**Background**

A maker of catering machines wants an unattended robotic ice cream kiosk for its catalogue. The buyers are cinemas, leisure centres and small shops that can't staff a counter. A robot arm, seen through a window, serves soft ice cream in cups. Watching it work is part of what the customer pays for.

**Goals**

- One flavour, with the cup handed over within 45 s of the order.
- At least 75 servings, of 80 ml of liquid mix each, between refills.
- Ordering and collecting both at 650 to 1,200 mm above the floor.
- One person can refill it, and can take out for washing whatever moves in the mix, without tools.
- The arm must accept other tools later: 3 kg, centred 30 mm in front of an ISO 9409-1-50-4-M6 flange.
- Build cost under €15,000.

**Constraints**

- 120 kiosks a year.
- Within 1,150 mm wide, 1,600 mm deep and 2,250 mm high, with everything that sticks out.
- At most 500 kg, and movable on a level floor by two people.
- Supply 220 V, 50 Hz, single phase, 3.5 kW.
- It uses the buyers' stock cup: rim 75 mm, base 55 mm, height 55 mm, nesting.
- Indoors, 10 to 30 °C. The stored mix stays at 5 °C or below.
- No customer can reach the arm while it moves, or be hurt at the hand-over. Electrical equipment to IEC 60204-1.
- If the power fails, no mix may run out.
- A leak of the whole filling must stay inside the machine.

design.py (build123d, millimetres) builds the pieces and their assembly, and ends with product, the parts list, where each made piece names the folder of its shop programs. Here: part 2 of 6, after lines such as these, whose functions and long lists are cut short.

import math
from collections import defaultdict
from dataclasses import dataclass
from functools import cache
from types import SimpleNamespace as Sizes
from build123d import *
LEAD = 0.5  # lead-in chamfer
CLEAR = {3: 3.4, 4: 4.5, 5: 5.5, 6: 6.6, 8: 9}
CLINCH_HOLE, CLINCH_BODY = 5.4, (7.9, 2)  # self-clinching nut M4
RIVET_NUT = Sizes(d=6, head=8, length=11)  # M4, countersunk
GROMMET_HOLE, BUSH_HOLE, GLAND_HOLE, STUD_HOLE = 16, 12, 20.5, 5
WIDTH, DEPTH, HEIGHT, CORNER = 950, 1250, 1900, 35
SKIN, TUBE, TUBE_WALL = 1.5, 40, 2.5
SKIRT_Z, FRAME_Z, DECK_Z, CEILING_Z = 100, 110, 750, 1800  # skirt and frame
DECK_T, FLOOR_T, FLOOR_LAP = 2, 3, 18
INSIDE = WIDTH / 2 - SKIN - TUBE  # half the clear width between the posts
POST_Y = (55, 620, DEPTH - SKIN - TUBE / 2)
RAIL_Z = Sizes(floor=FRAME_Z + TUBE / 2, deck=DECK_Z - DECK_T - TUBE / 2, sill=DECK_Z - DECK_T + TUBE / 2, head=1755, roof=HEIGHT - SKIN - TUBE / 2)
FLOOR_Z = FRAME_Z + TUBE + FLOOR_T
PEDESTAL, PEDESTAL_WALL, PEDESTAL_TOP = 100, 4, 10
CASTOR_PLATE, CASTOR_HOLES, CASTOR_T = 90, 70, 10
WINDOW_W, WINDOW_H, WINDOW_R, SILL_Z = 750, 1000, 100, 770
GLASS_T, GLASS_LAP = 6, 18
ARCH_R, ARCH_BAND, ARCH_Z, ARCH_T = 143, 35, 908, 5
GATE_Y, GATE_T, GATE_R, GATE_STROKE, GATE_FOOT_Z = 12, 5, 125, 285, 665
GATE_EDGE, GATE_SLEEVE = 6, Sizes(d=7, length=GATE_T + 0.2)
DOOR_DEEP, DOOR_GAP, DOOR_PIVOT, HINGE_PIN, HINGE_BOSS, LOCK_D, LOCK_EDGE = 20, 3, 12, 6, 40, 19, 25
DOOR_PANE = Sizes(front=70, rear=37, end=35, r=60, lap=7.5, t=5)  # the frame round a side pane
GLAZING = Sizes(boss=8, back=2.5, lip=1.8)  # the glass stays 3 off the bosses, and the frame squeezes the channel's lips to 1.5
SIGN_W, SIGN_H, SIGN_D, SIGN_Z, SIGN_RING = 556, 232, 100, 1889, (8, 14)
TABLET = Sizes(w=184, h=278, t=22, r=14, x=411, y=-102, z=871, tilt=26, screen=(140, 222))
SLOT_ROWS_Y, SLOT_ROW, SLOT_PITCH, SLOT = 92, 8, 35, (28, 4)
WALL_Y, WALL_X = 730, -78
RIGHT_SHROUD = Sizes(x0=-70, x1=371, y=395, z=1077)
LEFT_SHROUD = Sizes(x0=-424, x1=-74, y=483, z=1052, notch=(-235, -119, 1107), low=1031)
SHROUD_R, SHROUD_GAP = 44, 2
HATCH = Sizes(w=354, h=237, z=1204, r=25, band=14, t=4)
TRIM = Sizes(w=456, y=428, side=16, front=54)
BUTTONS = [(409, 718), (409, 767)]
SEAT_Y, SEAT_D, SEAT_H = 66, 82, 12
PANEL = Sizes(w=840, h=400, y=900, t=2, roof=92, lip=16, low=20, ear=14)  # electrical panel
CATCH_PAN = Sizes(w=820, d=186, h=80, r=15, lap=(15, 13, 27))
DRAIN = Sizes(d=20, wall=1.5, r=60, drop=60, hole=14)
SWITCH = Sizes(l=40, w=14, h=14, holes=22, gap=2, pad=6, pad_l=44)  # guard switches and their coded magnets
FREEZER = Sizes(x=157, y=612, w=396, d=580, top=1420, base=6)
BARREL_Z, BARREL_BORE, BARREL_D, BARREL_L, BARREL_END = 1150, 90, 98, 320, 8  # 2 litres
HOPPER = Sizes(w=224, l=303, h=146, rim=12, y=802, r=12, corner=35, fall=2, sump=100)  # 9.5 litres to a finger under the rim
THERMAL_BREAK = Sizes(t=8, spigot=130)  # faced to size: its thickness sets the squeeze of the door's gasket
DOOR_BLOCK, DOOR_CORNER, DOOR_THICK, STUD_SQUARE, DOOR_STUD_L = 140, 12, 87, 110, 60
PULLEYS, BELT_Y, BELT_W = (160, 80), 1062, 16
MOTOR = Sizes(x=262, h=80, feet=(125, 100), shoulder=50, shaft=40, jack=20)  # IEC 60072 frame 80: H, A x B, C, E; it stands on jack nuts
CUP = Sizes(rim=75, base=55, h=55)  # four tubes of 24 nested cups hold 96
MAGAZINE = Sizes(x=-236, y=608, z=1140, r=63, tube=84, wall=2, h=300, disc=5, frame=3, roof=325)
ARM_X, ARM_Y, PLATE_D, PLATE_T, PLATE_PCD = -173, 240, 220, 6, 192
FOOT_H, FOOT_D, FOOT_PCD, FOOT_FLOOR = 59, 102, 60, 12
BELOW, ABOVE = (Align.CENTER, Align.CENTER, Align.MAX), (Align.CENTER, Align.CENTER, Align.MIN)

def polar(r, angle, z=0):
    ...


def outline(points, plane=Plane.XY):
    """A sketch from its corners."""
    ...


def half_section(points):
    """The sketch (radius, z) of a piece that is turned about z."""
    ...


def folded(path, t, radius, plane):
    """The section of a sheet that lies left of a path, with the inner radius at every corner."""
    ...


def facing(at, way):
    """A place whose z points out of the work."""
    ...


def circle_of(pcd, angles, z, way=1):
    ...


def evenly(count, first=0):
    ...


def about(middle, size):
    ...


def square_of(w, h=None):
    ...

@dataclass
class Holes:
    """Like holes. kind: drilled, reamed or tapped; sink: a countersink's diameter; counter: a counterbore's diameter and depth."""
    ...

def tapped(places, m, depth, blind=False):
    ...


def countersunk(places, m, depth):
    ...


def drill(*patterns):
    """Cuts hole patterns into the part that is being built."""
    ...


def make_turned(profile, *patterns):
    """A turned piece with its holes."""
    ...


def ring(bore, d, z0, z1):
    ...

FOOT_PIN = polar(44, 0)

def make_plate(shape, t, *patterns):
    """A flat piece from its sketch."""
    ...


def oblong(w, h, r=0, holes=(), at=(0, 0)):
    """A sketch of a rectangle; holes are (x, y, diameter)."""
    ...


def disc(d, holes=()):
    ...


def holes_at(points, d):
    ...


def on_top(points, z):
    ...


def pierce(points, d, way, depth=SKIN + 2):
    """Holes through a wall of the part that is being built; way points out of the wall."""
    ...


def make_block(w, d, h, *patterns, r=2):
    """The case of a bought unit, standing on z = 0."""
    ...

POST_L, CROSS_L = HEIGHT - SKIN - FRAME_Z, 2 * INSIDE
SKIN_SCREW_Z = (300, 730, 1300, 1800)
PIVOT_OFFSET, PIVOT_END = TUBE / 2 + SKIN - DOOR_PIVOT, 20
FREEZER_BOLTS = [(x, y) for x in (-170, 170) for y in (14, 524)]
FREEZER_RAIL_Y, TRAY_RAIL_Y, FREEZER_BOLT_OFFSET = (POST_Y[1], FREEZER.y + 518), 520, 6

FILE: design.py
def through_tube(places, d):
    """A screw's head passes the near wall and bears on the far one."""
    return Holes(places, 14, TUBE_WALL + 1), Holes(places, d, TUBE)


FREEZER_RAIL_HOLES = through_tube([facing((FREEZER_BOLT_OFFSET, -TUBE / 2, INSIDE + FREEZER.x + x), (0, -1, 0)) for x in (-170, 170)], 8)
GATE_POST_Z, GATE_POST_Y, STAGE_BOLT_Z = FLOOR_Z + CATCH_PAN.h + 3, POST_Y[0] + TUBE, (380, 660)  # it ends on a rail, over the catch pan
GATE_POST_L = 730 - GATE_POST_Z
GATE_POST_HOLES = through_tube([facing((0, TUBE / 2, z - GATE_POST_Z), (0, 1, 0)) for z in STAGE_BOLT_Z], CLEAR[6])
PANEL_POST = Sizes(x=405, y=PANEL.y - PANEL.t - TUBE / 2, length=385, screws=(45, 365))
PANEL_POST_HOLES = Holes([facing((0, TUBE / 2, z), (0, 1, 0)) for z in PANEL_POST.screws], RIVET_NUT.d, TUBE_WALL, sink=RIVET_NUT.head)
PANEL_SCREWS = [(side * PANEL_POST.x, z) for side in (-1, 1) for z in PANEL_POST.screws]
PEDESTAL_L = DECK_Z - DECK_T - PEDESTAL_TOP - FLOOR_Z
PEDESTAL_HOLE = Holes([facing((0, PEDESTAL / 2, 120), (0, 1, 0))], BUSH_HOLE, PEDESTAL_WALL + 1)
PLATE_SCREWS = [tuple(polar(PLATE_PCD / 2, a + side))[:2] for a in evenly(4) for side in (-16, 16)]
PLATE_BORE = 40
PEDESTAL_TOP_HOLES = tapped(on_top(PLATE_SCREWS, PEDESTAL_TOP), 6, PEDESTAL_TOP)
CASTOR_THREADS = tapped(on_top(square_of(CASTOR_HOLES), CASTOR_T), 8, CASTOR_T)
CASTOR_AT = [(side * (WIDTH / 2 - SKIN - CASTOR_PLATE / 2), y) for side in (-1, 1) for y in (POST_Y[0] + (CASTOR_PLATE - TUBE) / 2, POST_Y[2] - (CASTOR_PLATE - TUBE) / 2)]
CASTOR_Z, CASTOR_FLANGE, DOOR_STOP_T = FRAME_Z - CASTOR_T, 7, 8


def make_pedestal_top():
    return make_plate(disc(PLATE_D, [(0, 0, PLATE_BORE)]), PEDESTAL_TOP, PEDESTAL_TOP_HOLES)


def make_castor_plate():
    return make_plate(oblong(CASTOR_PLATE, CASTOR_PLATE, 5), CASTOR_T, CASTOR_THREADS)


def make_castor():
    with BuildPart() as part:
        with BuildSketch(Plane.XY.offset(CASTOR_Z)):
            add(oblong(CASTOR_PLATE, CASTOR_PLATE, 8, holes_at(square_of(CASTOR_HOLES), CLEAR[8])))
        extrude(amount=-CASTOR_FLANGE)
        revolve(half_section([(0, 0), (27, 0), (27, 10, 2), (12, 12), (12, 30), (30, 30, 0, 5), (38, 75, 0, 8), (36, CASTOR_Z - CASTOR_FLANGE), (0, CASTOR_Z - CASTOR_FLANGE)]), Axis.Z)
        with Locations((0, 44, 34)):
            Cylinder(31, 28, rotation=(0, 90, 0))
    return part.part


SWITCH_SCREWS = [(-SWITCH.holes / 2, 0), (SWITCH.holes / 2, 0)]
SWITCH_HOLES, MAGNET_HOLES = (Holes(on_top(SWITCH_SCREWS, SWITCH.h), CLEAR[4], SWITCH.h, counter=(8, sunk)) for sunk in (3, 5.5))
PAD_THREADS = tapped(on_top(SWITCH_SCREWS, SWITCH.pad), 4, SWITCH.pad)


def make_switch(holes):
    """A guard switch or its magnet: two screws through the top, and the sensing face on a long side."""
    return make_block(SWITCH.l, SWITCH.w, SWITCH.h, holes)


def make_switch_pad():
    return make_plate(oblong(SWITCH.pad_l, SWITCH.w), SWITCH.pad, PAD_THREADS)


def make_door_stop():
    return make_plate(oblong(40, 16, 2), DOOR_STOP_T)


# ================================================================ skins, deck and walls
SKIN_RETURN, OPENING = POST_Y[0] + TUBE / 2 + 2, (RAIL_Z.sill + TUBE / 2, RAIL_Z.head - TUBE / 2)
SIGN_SCREWS, SIGN_CABLE = [(x, z) for x in (-150, 150) for z in (1815, 1845)], (0, 1830)
TABLET_CABLE, BRACKET_SCREWS = (TABLET.x, 870), square_of(20, 100)
TABLET_SCREWS = [(TABLET_CABLE[0] + x, TABLET_CABLE[1] + z) for x, z in BRACKET_SCREWS]
FANS, FAN_HOLES, MAINS_AT, EARTH_AT = [(-250, 1090), (250, 1090)], 105, (-380, 1000), (-410, 950)
PAN_SCREWS = [(x, CATCH_PAN.h + 16) for x in (-300, 300)]
STOP_BUTTON, MODE_SWITCH, ENABLING_SWITCH = (1000, 1250), (1000, 1180), (1080, 1000)
LEFT_SKIN_HOLES = holes_at([STOP_BUTTON, MODE_SWITCH], 22.5)
SKIN_NUTS = SIGN_SCREWS + [(x, FLOOR_Z + z) for x, z in PAN_SCREWS]
STRAP_Y, STRAP_Z = 1130, {"upper rear door": 900, "lower rear door": 300}  # the doors' earth straps
WALL = Sizes(x0=-INSIDE + 4, x1=WALL_X, y=WALL_Y, screws=(-400, -110))
BAFFLE = Sizes(x0=FREEZER.x + TRIM.w / 2 - TRIM.side, x1=INSIDE - 4, y=815, screws=(384, 414))
BAFFLE_SHIFTS = (0, -TRIM.w - 30)  # one each side of the freezer
WALL_FLANGE, TAB_HOLE, TAB = 25, 16, Sizes(t=3, w=40, foot=50, leg=30, far=40, z=1100)


def inside_shroud(s, side, gap):
    return s.x0 + SKIN + gap if side < 0 else s.x1 - SKIN - gap


# Each shroud hangs from the ceiling by four tabs
SHROUD_TABS = [(s, side, y) for s, ys in ((LEFT_SHROUD, (550, 670)), (RIGHT_SHROUD, (465, 580))) for side in (-1, 1) for y in ys]
TAB_SCREWS = [(inside_shroud(s, side, TAB_HOLE), y) for s, side, y in SHROUD_TABS]
WALL_TAB_X = [inside_shroud(LEFT_SHROUD, side, TAB_HOLE) for side in (-1, 1)]
FREEZER_TAB_X = [inside_shroud(RIGHT_SHROUD, side, gap) for side, gap in ((-1, TAB.far), (1, 28))]
WALL_SCREWS = [(x + shift, w.y - TAB_HOLE) for w, shifts in ((WALL, [0]), (BAFFLE, BAFFLE_SHIFTS)) for shift in shifts for x in w.screws]
CEILING_CABLES, SWITCH_CABLES = [(0, 1150), (330, 50)], [(side * (INSIDE - 12), 108) for side in (-1, 1)]


def make_front_skin():
    half = WIDTH / 2
    with BuildPart() as part:
        extrude(folded([(-half, SKIN_RETURN), (-half, 0), (half, 0), (half, SKIN_RETURN)], SKIN, CORNER - SKIN, Plane.XY.offset(SKIRT_Z)), HEIGHT - SKIN - SKIRT_Z, dir=(0, 0, 1))
        extrude(Plane.XZ * oblong(WINDOW_W, WINDOW_H, WINDOW_R, at=(0, SILL_Z + WINDOW_H / 2)), 5, both=True, mode=Mode.SUBTRACT)
        extrude(Plane.XZ * oblong(CATCH_PAN.w + 4, CATCH_PAN.h + 4, 2, at=(0, FLOOR_Z + CATCH_PAN.h / 2)), 5, both=True, mode=Mode.SUBTRACT)
        pierce([(x, 0, z) for x, z in SKIN_NUTS], CLINCH_HOLE, (0, -1, 0))
        pierce([(x, 0, z) for x, z in TABLET_SCREWS], CLEAR[5], (0, -1, 0))
        pierce([(x, 0, z) for x, z in (SIGN_CABLE, TABLET_CABLE)], GROMMET_HOLE, (0, -1, 0))
        for side in (-1, 1):
            pierce([(side * half, POST_Y[0], z) for z in SKIN_SCREW_Z], CLEAR[5], (side, 0, 0))
    return part.part


def make_side_skin(holes):
    front, rear, top = SKIN_RETURN + 0.5, POST_Y[1] - TUBE / 2, HEIGHT - SKIN
    edge = outline([(front, SKIRT_Z), (DEPTH, SKIRT_Z), (DEPTH, top), (front, top), (front, OPENING[1]), (rear, OPENING[1]), (rear, OPENING[0]), (front, OPENING[0])])
    return make_plate(edge, SKIN, *[Holes([Pos(y, z, SKIN)], d, SKIN) for y, z, d in holes])


def make_roof():
    return make_plate(outline([(-WIDTH / 2, 0, 0, CORNER), (WIDTH / 2, 0, 0, CORNER), (WIDTH / 2, DEPTH), (-WIDTH / 2, DEPTH)]), SKIN)


def make_rear_header():
    return make_plate(oblong(WIDTH - 2 * SKIN, HEIGHT - SKIN - OPENING[1]), SKIN)


def make_floor():
    """It laps the side rails between the posts, and the rear rail but for the door's stop and switch."""
    front, wide, side, lap = SKIN + 0.5, WIDTH / 2 - SKIN - 0.5, INSIDE - 0.5, INSIDE + FLOOR_LAP
    (ear, first), (second, third), (rear, _) = (about(y, TUBE + 1) for y in POST_Y)
    half = [(wide, front, 0, ear - front), (wide, ear), (side, ear), (side, first), (lap, first), (lap, second), (side, second), (side, third), (lap, third), (lap, rear)]
    tongue = [(side - 40, rear), (side - 40, rear + FLOOR_LAP), (140 - side, rear + FLOOR_LAP), (140 - side, rear)]
    nuts = [(x + u, y + v) for x, y in FANS for u, v in square_of(FAN_HOLES)]
    with BuildPart() as part:
        with BuildSketch():
            add(outline(half + tongue + [(-p[0], *p[1:]) for p in half[::-1]]))
            for x, y, d in (*holes_at(nuts, CLINCH_HOLE), (*MAINS_AT, GLAND_HOLE), (*EARTH_AT, STUD_HOLE)):
                with Locations((x, y)):
                    Circle(d / 2, mode=Mode.SUBTRACT)
            with Locations(*FANS):
                with GridLocations(0, 10, 1, 9):
                    SlotOverall(90, 6, mode=Mode.SUBTRACT)
        extrude(amount=FLOOR_T)
    return part.part


def make_ceiling():
    drop = OPENING[1] + 5 - CEILING_Z
    with BuildPart() as part:
        extrude(folded([(INSIDE, drop), (INSIDE, SKIN), (-INSIDE, SKIN), (-INSIDE, drop)], SKIN, SKIN, Plane.XZ.offset(-2)), POST_Y[2] - TUBE / 2 - 3, dir=(0, 1, 0))
        pierce([(x, y, SKIN) for x, y in TAB_SCREWS + WALL_SCREWS], CLINCH_HOLE, (0, 0, 1))
        pierce([(x, y, SKIN) for x, y in CEILING_CABLES], GROMMET_HOLE, (0, 0, 1))
    return part.part


SEAT_SENSOR_Y = 88
# The deck runs on under the drip tray, and closes round the freezer with a sealed joint. Cables come up through a raised entry.
WELL_JOINT, DRAIN_Y, ENTRY = 2, TRAY_RAIL_Y + (TUBE + DRAIN.d) / 2, Sizes(x=-80, y=978, w=30, l=190, h=14, slot=16, hole=4)
ENTRY_Y = [ENTRY.y + 12 * (k - 6.5) for k in range(14)]


def freezer_outline(grow):
    half, front, rear = FREEZER.w / 2 + grow, -grow, FREEZER.d + grow
    return outline([(-half, front, 0, 2 * SKIN + grow), (half, front, 0, 2 * SKIN + grow), (half, rear, 0, grow), (-half, rear, 0, grow)])


def make_deck():
    side, gate, front, rear = INSIDE - 0.5, GATE_R + 3, GATE_Y - 2, POST_Y[2] - TUBE / 2
    rows = [[k + 0.5 for k in range(-9, 9)], range(-9, 10), [way * (2 * k + 0.5) for k in range(1, 5) for way in (-1, 1)]]
    holes = [(ARM_X, ARM_Y, PLATE_BORE), (0, SEAT_SENSOR_Y, 10), (FREEZER.x, DRAIN_Y, DRAIN.d - 2 * DRAIN.wall), *holes_at([(ARM_X + x, ARM_Y + y) for x, y in PLATE_SCREWS], CLEAR[6]),
             *holes_at(BUTTONS, LOCK_D + 0.3), *holes_at(WALL_SCREWS, CLINCH_HOLE), *holes_at(SWITCH_CABLES, GROMMET_HOLE)]
    with BuildPart() as part:
        with BuildSketch():
            add(outline([(-side, front), (-gate, front), (-gate, front + 10, 0, 2), (gate, front + 10, 0, 2), (gate, front), (side, front), (side, rear), (-side, rear)]))
            add(Pos(FREEZER.x, FREEZER.y) * freezer_outline(WELL_JOINT), mode=Mode.SUBTRACT)
            add(oblong(ENTRY.slot, ENTRY.l - ENTRY.w + ENTRY.slot, 3, at=(ENTRY.x, ENTRY.y)), mode=Mode.SUBTRACT)
            with Locations(*[(k * SLOT_PITCH, SLOT_ROWS_Y + row * SLOT_ROW) for row in range(-2, 3) for k in rows[abs(row)] if abs(k) > 1]):
                SlotOverall(*SLOT, mode=Mode.SUBTRACT)
            for x, y, d in holes:
                with Locations((x, y)):
                    Circle(d / 2, mode=Mode.SUBTRACT)
        extrude(amount=DECK_T)
    return part.part


def make_well_seal():
    """A bead of sealant in the joint between deck and freezer, and up the casing."""
    with BuildPart() as part:
        extrude(freezer_outline(WELL_JOINT), DECK_T, dir=(0, 0, 1))
        extrude(Plane.XY.offset(DECK_T) * freezer_outline(2 * WELL_JOINT), 3, dir=(0, 0, 1))
        extrude(freezer_outline(0), 10, dir=(0, 0, 1), mode=Mode.SUBTRACT)
    return part.part


def make_cable_entry():
    return make_block(ENTRY.w, ENTRY.l, ENTRY.h, Holes([Pos(0, y - ENTRY.y, ENTRY.h) for y in ENTRY_Y], ENTRY.hole, ENTRY.h), r=6)


def make_gate_wiper():
    """A kerb behind the gate: it keeps what is spilt at the cup's seat off the gate's drive."""
    with BuildPart() as part:
        extrude(outline([(0.3, 10), (0.3, 8), (3, 5), (3, 0), (7, 0), (7, 3), (3, 10)], Plane.YZ), GUIDE.inner - 1, both=True)
    return part.part


DRAIN_TOP, DRAIN_FOOT = (DRAIN_Y, DECK_Z - DECK_T), (POST_Y[0] + (TUBE + DRAIN.d) / 2, GATE_POST_Z)
DRAIN_PATH = [DRAIN_TOP, (DRAIN_TOP[0], DRAIN_TOP[1] - 2 * DRAIN.drop), (DRAIN_FOOT[0], DRAIN_FOOT[1] + 2 * DRAIN.drop), DRAIN_FOOT]
FREEZER_DRAIN = Sizes(x=-27, y=POST_Y[1] + (TUBE + DRAIN.d) / 2, drop=78)  # x from the freezer's middle
FREEZER_DRAIN_PATH = [(FREEZER_DRAIN.y, DRAIN_TOP[1]), (FREEZER_DRAIN.y, DRAIN_TOP[1] - FREEZER_DRAIN.drop), *DRAIN_PATH[2:]]


def make_drain_pipe(corners=DRAIN_PATH):
    """It falls from under the drip tray, or from the freezer's base, to the catch pan."""
    with BuildPart() as part:
        with BuildLine(Plane.YZ) as path:
            FilletPolyline(*corners, radius=DRAIN.r)
        with BuildSketch(Plane(origin=(0, *corners[0]))):
            Circle(DRAIN.d / 2)
            Circle(DRAIN.d / 2 - DRAIN.wall, mode=Mode.SUBTRACT)
        sweep(path=path.line)
    return part.part


def pan_section():
    half, r = CATCH_PAN.w / 2, CATCH_PAN.r + SKIN
    return [(-half, CATCH_PAN.h), (-half, 0, 0, r), (half, 0, 0, r), (half, CATCH_PAN.h)]


def make_catch_pan():
    """A drawer under the gate, the deck's slots and both drains. It comes out at the front, to be emptied and washed."""
    with BuildPart() as part:
        extrude(folded([p[:2] for p in pan_section()], SKIN, CATCH_PAN.r, Plane.XZ), CATCH_PAN.d, dir=(0, 1, 0))
    return part.part


def make_pan_end():
    return make_plate(outline(pan_section()), SKIN)


def make_pan_front():
    side, below, above = CATCH_PAN.lap
    return make_plate(oblong(CATCH_PAN.w + 2 * side, CATCH_PAN.h + below + above, 6, holes_at(PAN_SCREWS, CLEAR[4]), (0, (CATCH_PAN.h + above - below) / 2)), SKIN)


def make_trim():
    out, inner, back = TRIM.w / 2, TRIM.w / 2 - TRIM.side, FREEZER.y - TRIM.y
    return make_plate(outline([(-out, 0, 0, 2), (out, 0, 0, 2), (out, back), (inner, back), (inner, TRIM.front, 0, 2), (-inner, TRIM.front, 0, 2), (-inner, back), (-out, back)]), DECK_T)


ARM_PLATE_HOLES = Sizes(deck=countersunk(on_top(PLATE_SCREWS, PLATE_T), 6, PLATE_T), foot=countersunk(circle_of(FOOT_PCD, evenly(4, 45), 0, -1), 6, PLATE_T),
                        pin=Holes([Pos(FOOT_PIN.X, FOOT_PIN.Y, PLATE_T)], 5, PLATE_T, "reamed"))


def make_arm_plate():
    return make_plate(disc(PLATE_D, [(0, 0, PLATE_BORE)]), PLATE_T, *vars(ARM_PLATE_HOLES).values())


SEAT = [(0, 0), (SEAT_D / 2, 0), (SEAT_D / 2, SEAT_H, 1), (CUP.base / 2 + 8, SEAT_H), (CUP.base / 2 + 1, SEAT_H / 2), (0, SEAT_H / 2)]
SEAT_FLUTES, SEAT_FLUTE_D, SEAT_FLUTE_R = 12, 16, SEAT_D / 2 + 4
SEAT_HOLE = Holes([Pos(0, SEAT_SENSOR_Y - SEAT_Y, SEAT_H / 2)], 8, SEAT_H / 2, "reamed")


def make_cup_seat():
    with BuildPart() as part:
        revolve(half_section(SEAT), Axis.Z)
        with PolarLocations(SEAT_FLUTE_R, SEAT_FLUTES):
            Cylinder(SEAT_FLUTE_D / 2, SEAT_H, align=ABOVE, mode=Mode.SUBTRACT)
        drill(SEAT_HOLE)
    return part.part


SENSOR_Z, GROMMET_Z, WALL_SOCKET, KICK_H, KICK_SCREW_Z = 919, 975, (859, 24), 50, 794
MAGAZINE_SCREWS = [(x, z) for x in (-90, 90) for z in (30, 290)]
WALL_GROMMETS = [(MAGAZINE.x, GROMMET_Z), (MAGAZINE.x, MAGAZINE.z - 30), (MAGAZINE.x + 132, MAGAZINE.z + MAGAZINE.roof + 40)]
SENSOR_SPARES = [(MAGAZINE.x + x, SENSOR_Z + z) for x, z in ((-10, -16), (-10, 24), (15, 12), (15, 28))]  # further holes, to set the sensor for other cups
WALL_NUTS = [(MAGAZINE.x + x, MAGAZINE.z + z) for x, z in MAGAZINE_SCREWS] + [(x, KICK_SCREW_Z) for x in WALL.screws] + [(x, TAB.z) for x in WALL_TAB_X]
REFILL = Sizes(w=220, h=290, r=20, z=1625)  # cups are loaded through it from the rear door


def make_wall(w):
    relief, back = (2 * SKIN + 1.5) * (w is WALL), w.y + WALL_FLANGE
    with BuildPart() as part:
        extrude(folded([(w.y - WALL_FLANGE, DECK_Z), (w.y + SKIN, DECK_Z), (w.y + SKIN, CEILING_Z), (w.y - WALL_FLANGE, CEILING_Z)], SKIN, SKIN, Plane.YZ.offset(w.x0 + relief)), w.x1 - w.x0 - 2 * relief, dir=(1, 0, 0))
        pierce([(x, w.y - TAB_HOLE, z) for x in w.screws for z in (DECK_Z + SKIN, CEILING_Z)], CLEAR[4], (0, 0, 1))
        if w is WALL:
            extrude(folded([(w.x0, back), (w.x0, w.y), (w.x1, w.y), (w.x1, back)], SKIN, SKIN, Plane.XY.offset(DECK_Z + relief)), CEILING_Z - DECK_Z - 2 * relief, dir=(0, 0, 1))
            pierce([(x, w.y, z) for x, z in WALL_NUTS], CLINCH_HOLE, (0, -1, 0))
            pierce([(MAGAZINE.x, w.y, SENSOR_Z + z) for z in (-10, 10)], CLEAR[4], (0, -1, 0))
            pierce([(x, w.y, z) for x, z in SENSOR_SPARES], CLEAR[4], (0, -1, 0))
            pierce([(x, w.y, z) for x, z in WALL_GROMMETS], GROMMET_HOLE, (0, -1, 0))
            extrude(Plane.XZ.offset(-w.y) * oblong(REFILL.w, REFILL.h, REFILL.r, at=(MAGAZINE.x, REFILL.z)), 5, both=True, mode=Mode.SUBTRACT)
            extrude(Plane.XZ.offset(-w.y) * oblong(WALL_SOCKET[1], WALL_SOCKET[1], at=(MAGAZINE.x, WALL_SOCKET[0])), 5, both=True, mode=Mode.SUBTRACT)
    return part.part


def make_kick_strip():
    return make_plate(oblong(WALL.x1 - WALL.x0, KICK_H, 0, [(x, KICK_SCREW_Z, CLEAR[4]) for x in WALL.screws], ((WALL.x0 + WALL.x1) / 2, DECK_Z + 4 + KICK_H / 2)), SKIN)


HATCH_X, HATCH_LAP, MAGNET_D, MAGNET_T = FREEZER.x, 10, 6, 2
HATCH_POCKETS = Holes([facing((x, y, 0), (0, 0, -1)) for x in (-120, 0, 120) for y in ((HATCH_LAP - HATCH.h) / 2, (HATCH.h - HATCH_LAP) / 2)], MAGNET_D + 0.1, MAGNET_T, blind=True)


def hatch_outline(inset):
    return oblong(HATCH.w - 2 * inset, HATCH.h - 2 * inset, HATCH.r - inset)


def make_shroud(s):
    low = s.low if s is LEFT_SHROUD else s.z
    with BuildPart() as part:
        extrude(folded([(s.x0, WALL_Y - 1), (s.x0, s.y), (s.x1, s.y), (s.x1, WALL_Y - 1)], SKIN, SHROUD_R - SKIN, Plane.XY.offset(low)), CEILING_Z - SHROUD_GAP - low, dir=(0, 0, 1))
        if s is LEFT_SHROUD:
            x0, x1, top = s.notch
            cut = outline([(s.x0 - 5, low - 5), (x1, low - 5), (x1, top), (x0, top), (x0, s.z), (s.x0 - 5, s.z)], Plane.XZ)
            extrude(cut, WALL_Y, dir=(0, 1, 0), mode=Mode.SUBTRACT)
        else:
            extrude(Plane.XZ.offset(-s.y) * Pos(HATCH_X, HATCH.z) * hatch_outline(HATCH_LAP), 5, both=True, mode=Mode.SUBTRACT)
    return part.part


def make_shroud_tab():
    with BuildPart() as part:
        extrude(folded([(TAB.foot, 0), (0, 0), (0, -TAB.leg)], TAB.t, TAB.t, Plane.XZ), TAB.w / 2, both=True)
        with BuildSketch():
            with Locations(((TAB_HOLE + TAB.far) / 2, 0)):
                SlotCenterToCenter(TAB.far - TAB_HOLE + 3, CLEAR[5])
        extrude(amount=-TAB.t, mode=Mode.SUBTRACT)
    return part.part


def make_hatch_frame():
    with BuildPart() as part:
        extrude(hatch_outline(0), HATCH.t)
        extrude(hatch_outline(HATCH.band), HATCH.t, mode=Mode.SUBTRACT)
        drill(HATCH_POCKETS)
    return part.part


def make_hatch_cover():
    """It sits in the shroud's opening and carries the weight; with the hatch off, door and beater come out that way."""
    return make_plate(hatch_outline(HATCH_LAP + 0.5), HATCH.t)


# ================================================================ doors: the origin is on the hinge line, +x toward the lock, +y inward
SIDE_DOOR = Sizes(w=POST_Y[1] - TUBE / 2 - PIVOT_END + DOOR_PIVOT - SKIN_RETURN - DOOR_GAP, h=OPENING[1] - OPENING[0] - 2 * DOOR_GAP, vents=None)
REAR_DOOR_W = CROSS_L - PIVOT_END + DOOR_PIVOT - 5
UPPER_DOOR = Sizes(w=REAR_DOOR_W, h=OPENING[1] - RAIL_Z.deck - TUBE / 2 - 2 * DOOR_GAP, vents=Sizes(at=(665, 245), grid=(160, 14, 2, 30)))
LOWER_DOOR = Sizes(w=REAR_DOOR_W, h=RAIL_Z.deck - RAIL_Z.floor - TUBE - 2 * DOOR_GAP, vents=Sizes(at=(REAR_DOOR_W / 2 - DOOR_PIVOT, 104), grid=(170, 18, 4, 6)))
PANE_W, PANE_H = SIDE_DOOR.w - DOOR_PANE.front - DOOR_PANE.rear, SIDE_DOOR.h - 2 * DOOR_PANE.end
PANE_X = DOOR_PANE.rear - DOOR_PIVOT + PANE_W / 2
LOCK_REACH, DOOR_STUD = TUBE + SKIN - DOOR_PIVOT + 0.6, (50, 120)  # the cam passes behind the post with play


def lock_x(door):
    return door.w - DOOR_PIVOT - LOCK_EDGE


SWITCH_EDGE, MAGNET_Y = 40, DOOR_DEEP - DOOR_PIVOT - SWITCH.w / 2


def magnet_screws(door):
    return [(door.w - SWITCH_EDGE + x, MAGNET_Y) for x, _ in SWITCH_SCREWS]


def exhaust_at():
    """Where the freezer's duct meets the upper rear door."""
    return INSIDE - PIVOT_END - FREEZER.x, GRILLE.z - DOOR_GAP


def make_door(door):
    x0, x1, face, edge, relief = -DOOR_PIVOT, door.w - DOOR_PIVOT, -DOOR_PIVOT, DOOR_DEEP - DOOR_PIVOT, 2 * SKIN + 1.5
    with BuildPart() as part:
        extrude(folded([(x0, edge), (x0, face), (x1, face), (x1, edge)], SKIN, SKIN, Plane.XY.offset(relief)), door.h - 2 * relief, dir=(0, 0, 1))
        extrude(folded([(edge, door.h), (face, door.h), (face, 0), (edge, 0)], SKIN, SKIN, Plane.YZ.offset(x0 + relief)), door.w - 2 * relief, dir=(1, 0, 0))
        pierce([(0, 0, SKIN), (0, 0, door.h)], HINGE_PIN + 0.4, (0, 0, 1), SKIN)
        pierce([(lock_x(door), face, door.h / 2)], LOCK_D + 0.3, (0, -1, 0))
        pierce([(x, y, z) for x, y in magnet_screws(door) for z in ([SKIN] if door.vents else [SKIN, door.h])], CLINCH_HOLE, (0, 0, 1), SKIN)  # a side door is turned over for the other hand
        with BuildSketch(Plane.XZ.offset(DOOR_PIVOT)):
            if door.vents:
                with Locations(DOOR_STUD):
                    Circle(STUD_HOLE / 2)
                with Locations(door.vents.at):
                    with GridLocations(*door.vents.grid):
                        SlotOverall(150, 8)
                if door is UPPER_DOOR:
                    add(grille(exhaust_at()))
            else:
                add(oblong(PANE_W, PANE_H, DOOR_PANE.r, at=(PANE_X, door.h / 2)))
        extrude(amount=-SKIN, mode=Mode.SUBTRACT)
    return part.part


def pane_outline(grow):
    return oblong(PANE_W + 2 * grow, PANE_H + 2 * grow, DOOR_PANE.r + grow)


def make_side_pane():
    return make_plate(pane_outline(DOOR_PANE.lap), DOOR_PANE.t)


def make_glazing_channel():
    """It goes round the pane's edge, so that no steel touches the glass."""
    with BuildPart() as part:
        extrude(Plane.XY.offset(-GLAZING.lip) * pane_outline(DOOR_PANE.lap + GLAZING.back), DOOR_PANE.t + 2 * GLAZING.lip)
        extrude(pane_outline(DOOR_PANE.lap), DOOR_PANE.t, mode=Mode.SUBTRACT)
        extrude(pane_outline(0), GLAZING.boss, both=True, mode=Mode.SUBTRACT)
    return part.part


PANE_FRAME = Sizes(w=PANE_W + 37, h=PANE_H + 48, screw=4.5)
PANE_SCREWS = [*[(side * (PANE_FRAME.w / 2 - PANE_FRAME.screw), z) for side in (-1, 1) for z in (-330, -110, 110, 330)],
               *[(x, side * (PANE_FRAME.h / 2 - PANE_FRAME.screw - 1.5)) for side in (-1, 1) for x in (-90, 90)]]


def make_pane_frame():
    """Screwed over the edge of a side pane, from inside."""
    with BuildPart() as part:
        extrude(oblong(PANE_FRAME.w, PANE_FRAME.h, DOOR_PANE.r), SKIN)
        extrude(oblong(PANE_W, PANE_H, DOOR_PANE.r), SKIN, mode=Mode.SUBTRACT)
        pierce([(x, y, SKIN) for x, y in PANE_SCREWS], CLEAR[4], (0, 0, 1))
    return part.part


# A slotted stay under each door's head rail ends its swing. It turns on a lug of the door, and slides on a pin in the rail.
DOOR_SWING, STAY, STAY_PIN = 100, Sizes(door=110, rail=190, inward=19, w=18, t=3, lug=6, block=10), Sizes(d=6, shoulder=4, m=5, thread=6)
STAY_OPEN = (Vector(STAY.door, STAY.inward).rotate(Axis.Z, -DOOR_SWING) - Vector(STAY.rail, STAY.inward)).length


def make_door_stay():
    shut, play = STAY.rail - STAY.door, 0.15
    with BuildPart() as part:
        with BuildSketch():
            with Locations((STAY_OPEN / 2, 0)):
                SlotCenterToCenter(STAY_OPEN, STAY.w)
            Circle(STAY_PIN.d / 2 + play, mode=Mode.SUBTRACT)
            with Locations(((shut - 5 + STAY_OPEN - play) / 2, 0)):
                SlotCenterToCenter(STAY_OPEN - play - shut + 5, STAY_PIN.d + 2 * play, mode=Mode.SUBTRACT)
        extrude(amount=STAY.t)
    return part.part


def stay_thread(t):
    return tapped([Pos(Z=t)], STAY_PIN.m, t)


def make_stay_lug():
    return make_plate(oblong(20, 36, 2, at=(0, -9)), STAY.lug, stay_thread(STAY.lug))


def make_stay_block():
    return make_plate(oblong(30, 16, 2), STAY.block, stay_thread(STAY.block))


def make_stay_pin():
    p = STAY_PIN
    with BuildPart() as part:
        revolve(half_section([(0, -p.thread), (p.m / 2, -p.thread, LEAD), (p.m / 2, 0), (p.d / 2, 0), (p.d / 2, p.shoulder), (p.d, p.shoulder), (p.d, p.shoulder + 3, LEAD), (0, p.shoulder + 3)]), Axis.Z)
        with BuildSketch(Plane.XY.offset(p.shoulder + 3)):
            RegularPolygon(1.5, 6, major_radius=False)
        extrude(amount=-2.5, mode=Mode.SUBTRACT)
    return part.part


def make_hinge_boss():
    return make_turned(ring(8, 14, 0, HINGE_BOSS))


def make_hinge_pin():
    with BuildPart() as part:
        revolve(half_section([(0, -16), (HINGE_PIN / 2, -16, LEAD), (HINGE_PIN / 2, 15), (4, 15), (4, HINGE_BOSS), (6, HINGE_BOSS), (6, HINGE_BOSS + 7, LEAD), (0, HINGE_BOSS + 7)]), Axis.Z)
        with BuildSketch(Plane.XY.offset(HINGE_BOSS + 7)):
            RegularPolygon(2.5, 6, major_radius=False)
        extrude(amount=-4, mode=Mode.SUBTRACT)
    return part.part


def make_panel_fitting(d, head_d, head_h, length, bore=0):
    """A button, gland or lock barrel: the panel's face is z = 0, the head above it."""
    return make_turned([(bore / 2, -length), (d / 2, -length), (d / 2, 0), (head_d / 2, 0), (head_d / 2, head_h, min(head_h, 4) / 3), (bore / 2, head_h)])


def make_stop_button():
    return make_turned([(0, -40), (11, -40), (11, 0), (15, 0), (15, 10), (10, 10), (10, 18), (20, 18), (20, 27, 0, 6), (0, 30)])


LOCK_L = LOCK_REACH + DOOR_PIVOT


def make_lock_cam():
    with BuildPart() as part:
        with BuildSketch(Plane.XY.offset(-LOCK_L)):
            with Locations((18, 0)):
                SlotCenterToCenter(36, 18)
        extrude(amount=-2)
        with Locations((0, 0, -LOCK_L)):
            Cylinder(5.95, LOCK_L + 3, align=ABOVE)
    return part.part


# ================================================================ window, gate, sign and tablet
def arch_edge(r, foot):
    return [(-r, foot), (-r, ARCH_Z + r, 0, r), (r, ARCH_Z + r, 0, r), (r, foot)]


def make_front_pane():
    half, low, high = WINDOW_W / 2 + GLASS_LAP, SILL_Z - GLASS_LAP, SILL_Z + WINDOW_H + GLASS_LAP
    return make_plate(outline([(-half, low, 0, 20), *arch_edge(ARCH_R - ARCH_BAND + 3, low), (half, low, 0, 20), (half, high, 0, 20), (-half, high, 0, 20)]), GLASS_T)

def make_arch():
    return make_plate(outline([*arch_edge(ARCH_R, SILL_Z + 0.3), *arch_edge(ARCH_R - ARCH_BAND, SILL_Z + 0.3)[::-1]]), ARCH_T)


GUIDE = Sizes(inner=GATE_R - 10, spacer=GATE_R + 2, outer=GATE_R + 12, gap=12, t=5, foot=DECK_Z + 2)


def make_gate_guide(inner, t):
    """Spacer and keeper form a channel behind the arch, which takes a hand's push on the gate."""
    return make_plate(outline([*arch_edge(GUIDE.outer, GUIDE.foot), *arch_edge(inner, GUIDE.foot)[::-1]]), t)


GATE_SCREWS, GATE_BLOCK_T = square_of(40, 32), 12
CARRIAGE, STAGE_W, STAGE_FACE = (70, 60), 40, 45


def make_gate():
    low, foot = DECK_Z - 12, GATE_FOOT_Z - CARRIAGE[1] / 2
    crown = [(-GATE_R, low), (-GATE_R, ARCH_Z), *arch_edge(GATE_R - GATE_EDGE, ARCH_Z), (GATE_R, ARCH_Z), (GATE_R, low)]
    edge = [(-35, foot, 0, 5), (-35, low - 40, 0, 20), *crown, (35, low - 40, 0, 20), (35, foot, 0, 5)]
    return make_plate(outline(edge), GATE_T, Holes([Pos(x, GATE_FOOT_Z + z, GATE_T) for x, z in GATE_SCREWS], GATE_SLEEVE.d + 0.2, GATE_T))


def make_safety_edge():
    """A soft contact strip on the gate's crown: at a touch the gate stops and goes down again."""
    return make_plate(outline([*arch_edge(GATE_R, ARCH_Z), *arch_edge(GATE_R - GATE_EDGE, ARCH_Z)[::-1]]), GATE_T)


GATE_BLOCK_HOLES = Holes(on_top(GATE_SCREWS, GATE_BLOCK_T), 5, GATE_BLOCK_T)
# The gate's switch hangs under the front rail. The magnet rides on a wing of the gate's block, and comes up face to face with it as the gate shuts.
GATE_SWITCH_X, GATE_SWITCH_Z = CARRIAGE[0] / 2 + 32, RAIL_Z.deck - TUBE / 2 - SWITCH.w / 2
GATE_MAGNET_Z = GATE_SWITCH_Z - SWITCH.w - SWITCH.gap
GATE_MAGNET_THREADS = tapped(on_top([(GATE_SWITCH_X + x, GATE_MAGNET_Z - GATE_FOOT_Z) for x, _ in SWITCH_SCREWS], GATE_BLOCK_T), 4, GATE_BLOCK_T)


def make_gate_block():
    w, h, tip, wing = CARRIAGE[0] / 2, CARRIAGE[1] / 2, GATE_SWITCH_X + SWITCH.l / 2, GATE_MAGNET_Z - GATE_FOOT_Z + SWITCH.w / 2
    edge = [(-w, -h, 0, 5), (w, -h, 0, 5), (w, 0, 0, 5), (tip, 0, 0, 5), (tip, wing, 0, 2), (-w, wing, 0, 5)]
    return make_plate(outline(edge), GATE_BLOCK_T, GATE_BLOCK_HOLES, GATE_MAGNET_THREADS)


STAGE_BACK, CARRIAGE_Y = POST_Y[0] + TUBE / 2, GATE_Y + GATE_T + GATE_BLOCK_T
CARRIAGE_T = STAGE_FACE - CARRIAGE_Y - 0.05
CARRIAGE_THREADS = tapped(on_top(GATE_SCREWS, CARRIAGE_T), 4, 12)
STAGE_THREADS = tapped([facing((0, STAGE_BACK, z), (0, 1, 0)) for z in STAGE_BOLT_Z], 6, 13)
STAGE_TOP, STAGE_LOW = GATE_FOOT_Z + CARRIAGE[1] / 2, GATE_FOOT_Z - CARRIAGE[1] / 2 - GATE_STROKE


def make_gate_stage():
    corner = (Align.CENTER, Align.MAX, Align.MIN)
    with BuildPart() as part:
        with Locations((0, STAGE_BACK, STAGE_LOW)):
            Box(STAGE_W, STAGE_BACK - STAGE_FACE, STAGE_TOP - STAGE_LOW, align=corner)
        with Locations((0, STAGE_BACK, STAGE_TOP), (0, STAGE_BACK, STAGE_LOW - 10)):
            Box(STAGE_W, STAGE_BACK - CARRIAGE_Y - 2, 10, align=corner)
        with Locations((0, STAGE_BACK, STAGE_LOW - 70)):
            Box(42, 42, 60, align=corner)
        drill(STAGE_THREADS)
    return part.part


def make_gate_carriage():
    return make_block(*CARRIAGE, CARRIAGE_T, CARRIAGE_THREADS)


SIGN_FACE_T, SIGN_BACK_T, SIGN_LIP = 3, 2, Sizes(w=240, screw=100)
SIGN_MIDDLE, SIGN_INSIDE = (SIGN_D - SIGN_FACE_T) / 2, SIGN_H / 2 - SKIN


def stadium(inset):
    with BuildSketch() as sketch:
        SlotOverall(SIGN_W - 2 * inset, SIGN_H - 2 * inset)
    return sketch.sketch


def make_sign_rim():
    """Half of the rim: a strip rolled round one end."""
    straight, r = (SIGN_W - SIGN_H) / 2, SIGN_H / 2
    with BuildPart() as part:
        with BuildSketch():
            SlotOverall(SIGN_W, SIGN_H)
            add(stadium(SKIN), mode=Mode.SUBTRACT)
            with Locations((0.05, 0)):
                Rectangle(2 * (straight + r), 4 * r, align=(Align.MAX, Align.CENTER), mode=Mode.SUBTRACT)
        extrude(amount=SIGN_D - SIGN_FACE_T)
        pierce([(SIGN_LIP.screw, r, SIGN_MIDDLE)], CLEAR[5], (0, 1, 0))
    return part.part


def make_sign_back():
    """Rim and face come off its lip as one cap, to change the lamps."""
    t, root = SIGN_BACK_T, SIGN_INSIDE - 8
    with BuildPart() as part:
        extrude(stadium(SKIN + 0.6), t)
        extrude(oblong(SIGN_LIP.w + 6, 20, at=(0, root + 10)), t, mode=Mode.SUBTRACT)
        extrude(folded([(root, 0), (SIGN_INSIDE, 0), (SIGN_INSIDE, SIGN_MIDDLE + 10)], t, t, Plane.YZ), SIGN_LIP.w / 2, both=True)
        pierce([(x, z - SIGN_Z, t) for x, z in SIGN_SCREWS], CLEAR[4], (0, 0, 1))
        pierce([(SIGN_CABLE[0], SIGN_CABLE[1] - SIGN_Z, t)], GROMMET_HOLE + 6, (0, 0, 1))
        pierce([(side * SIGN_LIP.screw, SIGN_INSIDE, SIGN_MIDDLE) for side in (-1, 1)], CLINCH_HOLE, (0, 1, 0))
    return part.part


def make_sign_face():
    """The slots let the light through to the ring."""
    middle, straight = SIGN_H / 2 - SIGN_RING[0] - SIGN_RING[1] / 2, (SIGN_W - SIGN_H) / 2
    with BuildPart() as part:
        with BuildSketch():
            add(stadium(0))
            with GridLocations(straight, 2 * middle, 2, 2):
                SlotOverall(straight - 10, 6, mode=Mode.SUBTRACT)
            for centre, first in ((straight, -86), (straight, 4), (-straight, 94), (-straight, 184)):
                SlotArc(Edge.make_circle(middle, Plane(origin=(centre, 0, 0)), first, first + 82), 6, mode=Mode.SUBTRACT)
        extrude(amount=SIGN_FACE_T)
    return part.part


def make_sign_ring():
    with BuildPart() as part:
        with BuildSketch():
            add(stadium(SIGN_RING[0]))
            add(stadium(sum(SIGN_RING)), mode=Mode.SUBTRACT)
        extrude(amount=SIGN_FACE_T)
    return part.part


# The tablet's origin is the middle of its glass; +z looks at the customer.
TABLET_RIM, TABLET_GLASS, TABLET_LEDGE, TABLET_FLOOR = 2.5, 3, 7, 3
TABLET_SEAM = Sizes(z=10, step=0.5, bevel=0.8)  # the line round its side, and the bright edge round the glass
BRACKET, VESA = Sizes(w=56, h=124, foot=6, t=3, plate=96, cheeks=50, backing=32), square_of(75)  # VESA 75
TABLET_PLACE = Plane(origin=(TABLET.x, TABLET.y, TABLET.z), x_dir=(1, 0, 0), z_dir=(0, -math.cos(math.radians(TABLET.tilt)), math.sin(math.radians(TABLET.tilt)))).location
TABLET_HOLES = [Holes(on_top(VESA, TABLET_FLOOR - TABLET.t), CLINCH_HOLE, TABLET_FLOOR), Holes([Pos(Z=TABLET_FLOOR - TABLET.t)], BUSH_HOLE, TABLET_FLOOR)]


def tablet_outline(inset):
    return oblong(TABLET.w - 2 * inset, TABLET.h - 2 * inset, max(TABLET.r - inset, 7))


def make_tablet_housing():
    with BuildPart() as part:
        extrude(tablet_outline(TABLET_SEAM.step), -TABLET_SEAM.z)
        chamfer(part.edges().group_by(Axis.Z)[-1], TABLET_SEAM.bevel)
        extrude(Plane.XY.offset(-TABLET_SEAM.z) * tablet_outline(0), TABLET_SEAM.z - TABLET.t)
        extrude(tablet_outline(TABLET_RIM), -TABLET_GLASS, mode=Mode.SUBTRACT)
        extrude(tablet_outline(TABLET_LEDGE), TABLET_FLOOR - TABLET.t, mode=Mode.SUBTRACT)
        drill(*TABLET_HOLES)
    return part.part


def make_tablet_bezel():
    with BuildPart() as part:
        extrude(tablet_outline(TABLET_RIM + 0.2), -TABLET_GLASS)
        extrude(oblong(*TABLET.screen), -TABLET_GLASS, mode=Mode.SUBTRACT)
    return part.part


def make_tablet_display():
    with BuildPart() as part:
        extrude(oblong(*TABLET.screen), -TABLET_GLASS)
        extrude(Plane.XY.offset(-TABLET_GLASS) * oblong(TABLET.screen[0] + 16, TABLET.screen[1] + 20, 4), -8)
    return part.part


BRACKET_THREADS = tapped(on_top(BRACKET_SCREWS, BRACKET.foot), 4, BRACKET.foot)


def make_bracket_foot():
    return make_plate(oblong(BRACKET.w, BRACKET.h, 3, [(0, 0, GROMMET_HOLE + 6)]), BRACKET.foot, BRACKET_THREADS)


def make_bracket_cheek():
    back = [tuple((TABLET_PLACE * Pos(0, way * (BRACKET.plate / 2 - 4), -TABLET.t - BRACKET.t)).position)[1:] for way in (1, -1)]
    return make_plate(outline([*[(-BRACKET.foot, TABLET_CABLE[1] + way * (BRACKET.h / 2 - 4)) for way in (-1, 1)], *back]), BRACKET.t)


def make_bracket_plate():
    return make_plate(oblong(BRACKET.plate, BRACKET.plate, 6, [(0, 0, BUSH_HOLE), *holes_at(VESA, CLEAR[4])]), BRACKET.t)


def make_bracket_backing():
    return make_plate(oblong(BRACKET.backing, BRACKET.h + 20, 3, [(0, 0, GROMMET_HOLE + 6), *holes_at(BRACKET_SCREWS, CLEAR[4])]), BRACKET.t)


# ================================================================ electrical panel: +z looks at the rear door, +y is up
UNITS = {"Arm controller": ((-270, 290), (245, 180, 44.5)), "Arm supply": ((-270, 110), (215, 115, 50)), "Control supply": ((-30, 110), (159, 97, 30)),
         "Relay module": ((-65, 290), (145, 90, 40)), "Gate driver": ((150, 110), (86, 55, 21)), "Router": ((320, 92), (100, 80, 25)), "Brake chopper": ((110, 197), (110, 60, 40)),
         "Precharge module": ((225, 197), (70, 50, 35)), "Valve driver": ((335, 197), (70, 50, 25))}
DIN_AT, DIN_L = (215, 290), 380
DIN_PARTS = {"Safety controller": (-158, 45), "Arm breaker": (-122, 18), "Contactor": (-91, 36), "Second contactor": (-51, 36), "Beater contactor": (-11, 36),
             "Branch breakers": (47, 72), "Leakage breaker": (105, 36), "Terminal block": (152, 50)}
DIN_SCREWS, EAR_T = [(-DIN_L / 2 + 40, 0), (DIN_L / 2 - 40, 0)], 2


def unit_threads(w, h):
    return tapped([facing((x, y, 0), (0, 0, -1)) for x, y in ((-w / 2 + 15, -h / 2 + 15), (w / 2 - 15, h / 2 - 15))], 4, 9)


def ear_screws(w, h):
    return [(way * (w / 2 - 15), way * (h / 2 + PANEL.ear - 6)) for way in (-1, 1)]


UNIT_SCREWS = {name: [(x + u, y + v) for u, v in ear_screws(w, h)] for name, ((x, y), (w, h, _)) in UNITS.items()}
PANEL_NUTS = [at for screws in UNIT_SCREWS.values() for at in screws] + [(DIN_AT[0] + x, DIN_AT[1]) for x, _ in DIN_SCREWS]


def make_unit(name):
    """A case on a mounting flange, which is screwed down from the door's side."""
    w, h, t = UNITS[name][1]
    with BuildPart() as part:
        extrude(oblong(w, h + 2 * PANEL.ear, 2, holes_at(ear_screws(w, h), CLEAR[4])), EAR_T)
        extrude(oblong(w, h, 2), t)
    return part.part


def make_panel():
    """Its top is a roof over the units, with a raised lip: what drips from the freezer runs off on the bare side. Its foot stays clear of the floor."""
    with BuildPart() as part:
        extrude(folded([(PANEL.h + PANEL.lip, PANEL.roof), (PANEL.h, PANEL.roof), (PANEL.h, 0), (PANEL.low, 0), (PANEL.low, PANEL.lip)], PANEL.t, PANEL.t, Plane.YZ), PANEL.w / 2, both=True)
        pierce([(x, y, 0) for x, y in PANEL_NUTS], CLINCH_HOLE, (0, 0, 1))
        pierce([(x, y, 0) for x, y in PANEL_SCREWS], CLEAR[6], (0, 0, 1))
    return part.part


def make_din_rail():
    """EN 60715, 35 x 7.5."""
    with BuildPart() as part:
        extrude(outline([(-17.5, 7.5), (-17.5, 6.5), (-13.5, 6.5), (-13.5, 0), (13.5, 0), (13.5, 6.5), (17.5, 6.5), (17.5, 7.5), (12.5, 7.5), (12.5, 1), (-12.5, 1), (-12.5, 7.5)], Plane.YZ), DIN_L / 2, both=True)
        pierce([(x, y, 1) for x, y in DIN_SCREWS], CLEAR[4], (0, 0, 1))
    return part.part


def make_din_part(name):
    half = [(17.5, 7.5), (17.5, 6.5), (15, 6.5), (15, 2), (41, 2), (41, 50), (22, 50), (22, 72)]
    with BuildPart() as part:
        extrude(outline(half + [(-y, z) for y, z in half[::-1]], Plane.YZ), DIN_PARTS[name][1] / 2, both=True)
    return part.part


LOCK_WASHER_T, LUG_T, LUG_END = 0.6, 0.8, (0, 18, 2.5)


def make_earth_lug():
    with BuildPart() as part:
        with BuildSketch():
            add(oblong(4, 14, at=(0, 7)))
            Circle(5)
            Circle(2.65, mode=Mode.SUBTRACT)
        extrude(amount=LUG_T)
        with Locations(facing(LUG_END, (0, 1, 0))):
            Cylinder(2.2, 8, align=BELOW)
    return part.part


def make_fan():
    with BuildPart() as part:
        with BuildSketch():
            add(oblong(120, 120, 6, [(0, 0, 114), *holes_at(square_of(FAN_HOLES), CLEAR[4])]))
            Circle(22)
            with PolarLocations(0, 3):
                Rectangle(118, 10)
        extrude(amount=25)
    return part.part


SENSOR_THREADS = tapped([facing((0, y, 0), (0, 0, -1)) for y in (-10, 10)], 4, 9)


def make_grommet():
    r = GROMMET_HOLE / 2
    return make_turned([(4, -4), (r - 1, -4), (r + 1, -SKIN - 1), (r + 1, -SKIN), (r, -SKIN), (r, 0), (r + 2, 0), (r + 2, 3, 1.5), (4, 3)])


def make_wall_socket():
    with BuildPart() as part:
        extrude(oblong(WALL_SOCKET[1] + 4, WALL_SOCKET[1] + 4, 1), 2)
        extrude(oblong(WALL_SOCKET[1], WALL_SOCKET[1]), -18)
        for side in (-1, 1):  # sprung barbs catch behind the wall
            half = side * WALL_SOCKET[1] / 2
            extrude(outline([(half, -SKIN), (half + side * 0.5, -SKIN), (half, -9)], Plane.XZ), 3, both=True)
    return part.part


# ================================================================ freezer but for its front: the origin is the middle of the lower front edge
FREEZER_Z = DECK_Z - DECK_T
AXIS_Z, CASING_H = BARREL_Z - FREEZER_Z, FREEZER.top - FREEZER_Z - SKIN
PUSH_ROD_SCREWS, SPOUT = [(x, y) for x in (-28, 28) for y in (175, 245)], Sizes(x=-51, z=66, d=10, r=15, out=20, drop=32)
SHAFT_D, PULLEY_W, PULLEY_HUB, PULLEY_RIM = 19, BELT_W + 8, 14, Sizes(t=3, high=4)
PULLEY_Z, MOTOR_NOSE = BELT_Y - FREEZER.y - PULLEY_W / 2, MOTOR.feet[1] / 2 + MOTOR.shoulder
MOTOR_AT, COMPRESSOR_AT, CONDENSER_AT = Vector(MOTOR.x - FREEZER.x, PULLEY_Z - MOTOR_NOSE, FREEZER.base + MOTOR.jack), (-100, 170), (0, 552)
MOTOR_FEET, COMPRESSOR_FEET, CONDENSER_FEET = square_of(*MOTOR.feet), square_of(120), [(-110, 5), (110, 5)]
CONDENSER = Sizes(w=370, h=420, d=44, fan=300)  # 0.155 m2 at 2 m/s: 2.3 kW warm its air by 6 K
GRILLE = Sizes(z=228, slot=170, columns=(178, 2), rows=(12, 33))
DUCT = Sizes(w=363, h=403, seal=16, seal_t=10, squeeze=2.5)
SERVICE = Sizes(y=390, z=160, w=270, h=260, lap=18)
FREEZER_BOX_AT, FREEZER_BOX = (450, 540), (150, 100, 40)
BASE_THREADS = tapped(on_top(FREEZER_BOLTS, FREEZER.base), 6, FREEZER.base)
BASE_SCREWS = [(at[0] + x, at[1] + y) for at, feet in ((COMPRESSOR_AT, COMPRESSOR_FEET), (CONDENSER_AT, CONDENSER_FEET)) for x, y in feet]
MOTOR_BOLTS, MOTOR_FOOT_T, JACK_STUD_L, NUT_M8_T = [(MOTOR_AT.X + x, MOTOR_AT.Y + y) for x, y in MOTOR_FEET], 10, 55, 6.8
JACK_THREADS = tapped(on_top(MOTOR_BOLTS, FREEZER.base), 8, FREEZER.base)
BASE_CABLES, BASE_STUD, FREEZER_RETURN = [(-130, 384 + 32 * k) for k in range(4)], (0, 380), 40
BASE_STUD_HOLE = Holes(on_top([BASE_STUD], FREEZER.base), STUD_HOLE, FREEZER.base)
REAR_FLANGE, REAR_SCREWS = 22, [(FREEZER.d - 12, z) for z in (60, 340, 620)]
SILL = Sizes(back=3, top=25)  # the motor stands at 26, and the casing's lowest opening lies at 30
SERVICE_SCREWS = [(SERVICE.y + y, SERVICE.z + z) for y, z in square_of(SERVICE.w + SERVICE.lap, SERVICE.h - 40)]


def make_freezer_base():
    edge = oblong(FREEZER.w - 2 * SKIN, FREEZER.d - SKIN, 3, [*holes_at(BASE_SCREWS, CLEAR[6]), *holes_at(BASE_CABLES, GLAND_HOLE), (FREEZER_DRAIN.x, FREEZER_DRAIN.y - FREEZER.y, DRAIN.d - 2 * DRAIN.wall)], (0, (FREEZER.d + SKIN) / 2))
    return make_plate(edge, FREEZER.base, BASE_THREADS, JACK_THREADS, BASE_STUD_HOLE)


def make_freezer_sill():
    """It closes the base at the rear, so that a leak in the casing stays in and runs to the drain."""
    high = SILL.top - FREEZER.base
    return make_plate(oblong(FREEZER.w - 2 * SKIN, high, at=(0, high / 2)), SKIN)


HEAD_SWITCH = (-45, DOOR_BLOCK / 2 + SWITCH.gap + SWITCH.w / 2)
LOW_NUTS = [(x - FREEZER.x, TAB.z - FREEZER_Z) for x in FREEZER_TAB_X] + [(HEAD_SWITCH[0] + x, AXIS_Z + HEAD_SWITCH[1]) for x, _ in SWITCH_SCREWS]
FREEZER_NUTS = [(x, AXIS_Z + z) for x, z in PUSH_ROD_SCREWS] + LOW_NUTS


def make_freezer_front():
    half = FREEZER.w / 2
    with BuildPart() as part:
        extrude(folded([(-half, FREEZER_RETURN), (-half, 0), (half, 0), (half, FREEZER_RETURN)], SKIN, SKIN, Plane.XY), CASING_H, dir=(0, 0, 1))
        pierce([(0, 0, AXIS_Z)], THERMAL_BREAK.spigot + 0.4, (0, -1, 0))
        pierce([(x, 0, AXIS_Z + z) for x, z in square_of(STUD_SQUARE)], CLEAR[8], (0, -1, 0))
        pierce([(x, 0, z) for x, z in FREEZER_NUTS], CLINCH_HOLE, (0, -1, 0))
        pierce([(SPOUT.x, 0, SPOUT.z)], SPOUT.d + 0.2, (0, -1, 0))
    return part.part


def make_freezer_side():
    """The same on both sides, with an opening to motor and belt; the controller hangs on the left one."""
    screws = [(FREEZER_BOX_AT[0] + p.position.X, FREEZER_BOX_AT[1] + p.position.Y) for p in unit_threads(*FREEZER_BOX[:2]).places]
    holes = holes_at(screws + REAR_SCREWS, CLEAR[4]) + holes_at(SERVICE_SCREWS, CLINCH_HOLE)
    with BuildPart() as part:
        with BuildSketch():
            add(oblong(FREEZER.d - FREEZER_RETURN, CASING_H, 0, holes, ((FREEZER.d + FREEZER_RETURN) / 2, CASING_H / 2)))
            add(oblong(SERVICE.w, SERVICE.h, 10, at=(SERVICE.y, SERVICE.z)), mode=Mode.SUBTRACT)
        extrude(amount=SKIN)
    return part.part


def make_service_cover():
    """Its slots let the condenser's air in."""
    with BuildPart() as part:
        with BuildSketch():
            add(oblong(SERVICE.w + 2 * SERVICE.lap, SERVICE.h + SERVICE.lap, 6, holes_at(SERVICE_SCREWS, CLEAR[4]), (SERVICE.y, SERVICE.z)))
            with Locations((SERVICE.y, SERVICE.z)):
                with GridLocations(132, 12, 2, 21):
                    SlotOverall(124, 8, mode=Mode.SUBTRACT)
        extrude(amount=SKIN)
    return part.part


def grille(at):
    """The slots that the condenser blows through."""
    with BuildSketch() as sketch:
        with Locations(at):
            with GridLocations(GRILLE.columns[0], GRILLE.rows[0], GRILLE.columns[1], GRILLE.rows[1]):
                SlotOverall(GRILLE.slot, 8)
    return sketch.sketch


def make_exhaust_duct():
    """Half of the collar that leads the hot air to the rear door, apart from the air that comes in."""
    w, h, reach = DUCT.w / 2, DUCT.h / 2, DEPTH - FREEZER.y - FREEZER.d - 2 * SKIN - DUCT.seal_t + DUCT.squeeze
    with BuildPart() as part:
        extrude(folded([(-w, h - SKIN), (-w, -h), (w, -h)], SKIN, SKIN, Plane.XY), reach, dir=(0, 0, 1))
    return part.part


def make_frame(w, h, r, band, t, *patterns):
    """A flat frame, w by h outside."""
    with BuildPart() as part:
        extrude(oblong(w, h, r), t)
        extrude(oblong(w - 2 * band, h - 2 * band, max(r - band, 2)), t, mode=Mode.SUBTRACT)
        drill(*patterns)
    return part.part


def make_duct_seal():
    return make_frame(DUCT.w + DUCT.seal, DUCT.h + DUCT.seal, 8, DUCT.seal, DUCT.seal_t)


def make_freezer_rear():
    """It guards the belt, and lets the condenser's air out."""
    half, back = FREEZER.w / 2 - SKIN, FREEZER.d + SKIN
    with BuildPart() as part:
        extrude(folded([(half, FREEZER.d - REAR_FLANGE), (half, back), (-half, back), (-half, FREEZER.d - REAR_FLANGE)], SKIN, SKIN, Plane.XY.offset(SILL.top + 1)), CASING_H - SILL.top - 2, dir=(0, 0, 1))
        extrude(Plane.XZ.offset(-back) * grille((0, GRILLE.z)), SKIN, mode=Mode.SUBTRACT)
        for side in (-1, 1):
            pierce([(side * half, y, z) for y, z in REAR_SCREWS], CLINCH_HOLE, (side, 0, 0))
    return part.part


HOPPER_Y, HOPPER_FLOOR = HOPPER.y - FREEZER.y, CASING_H - HOPPER.h
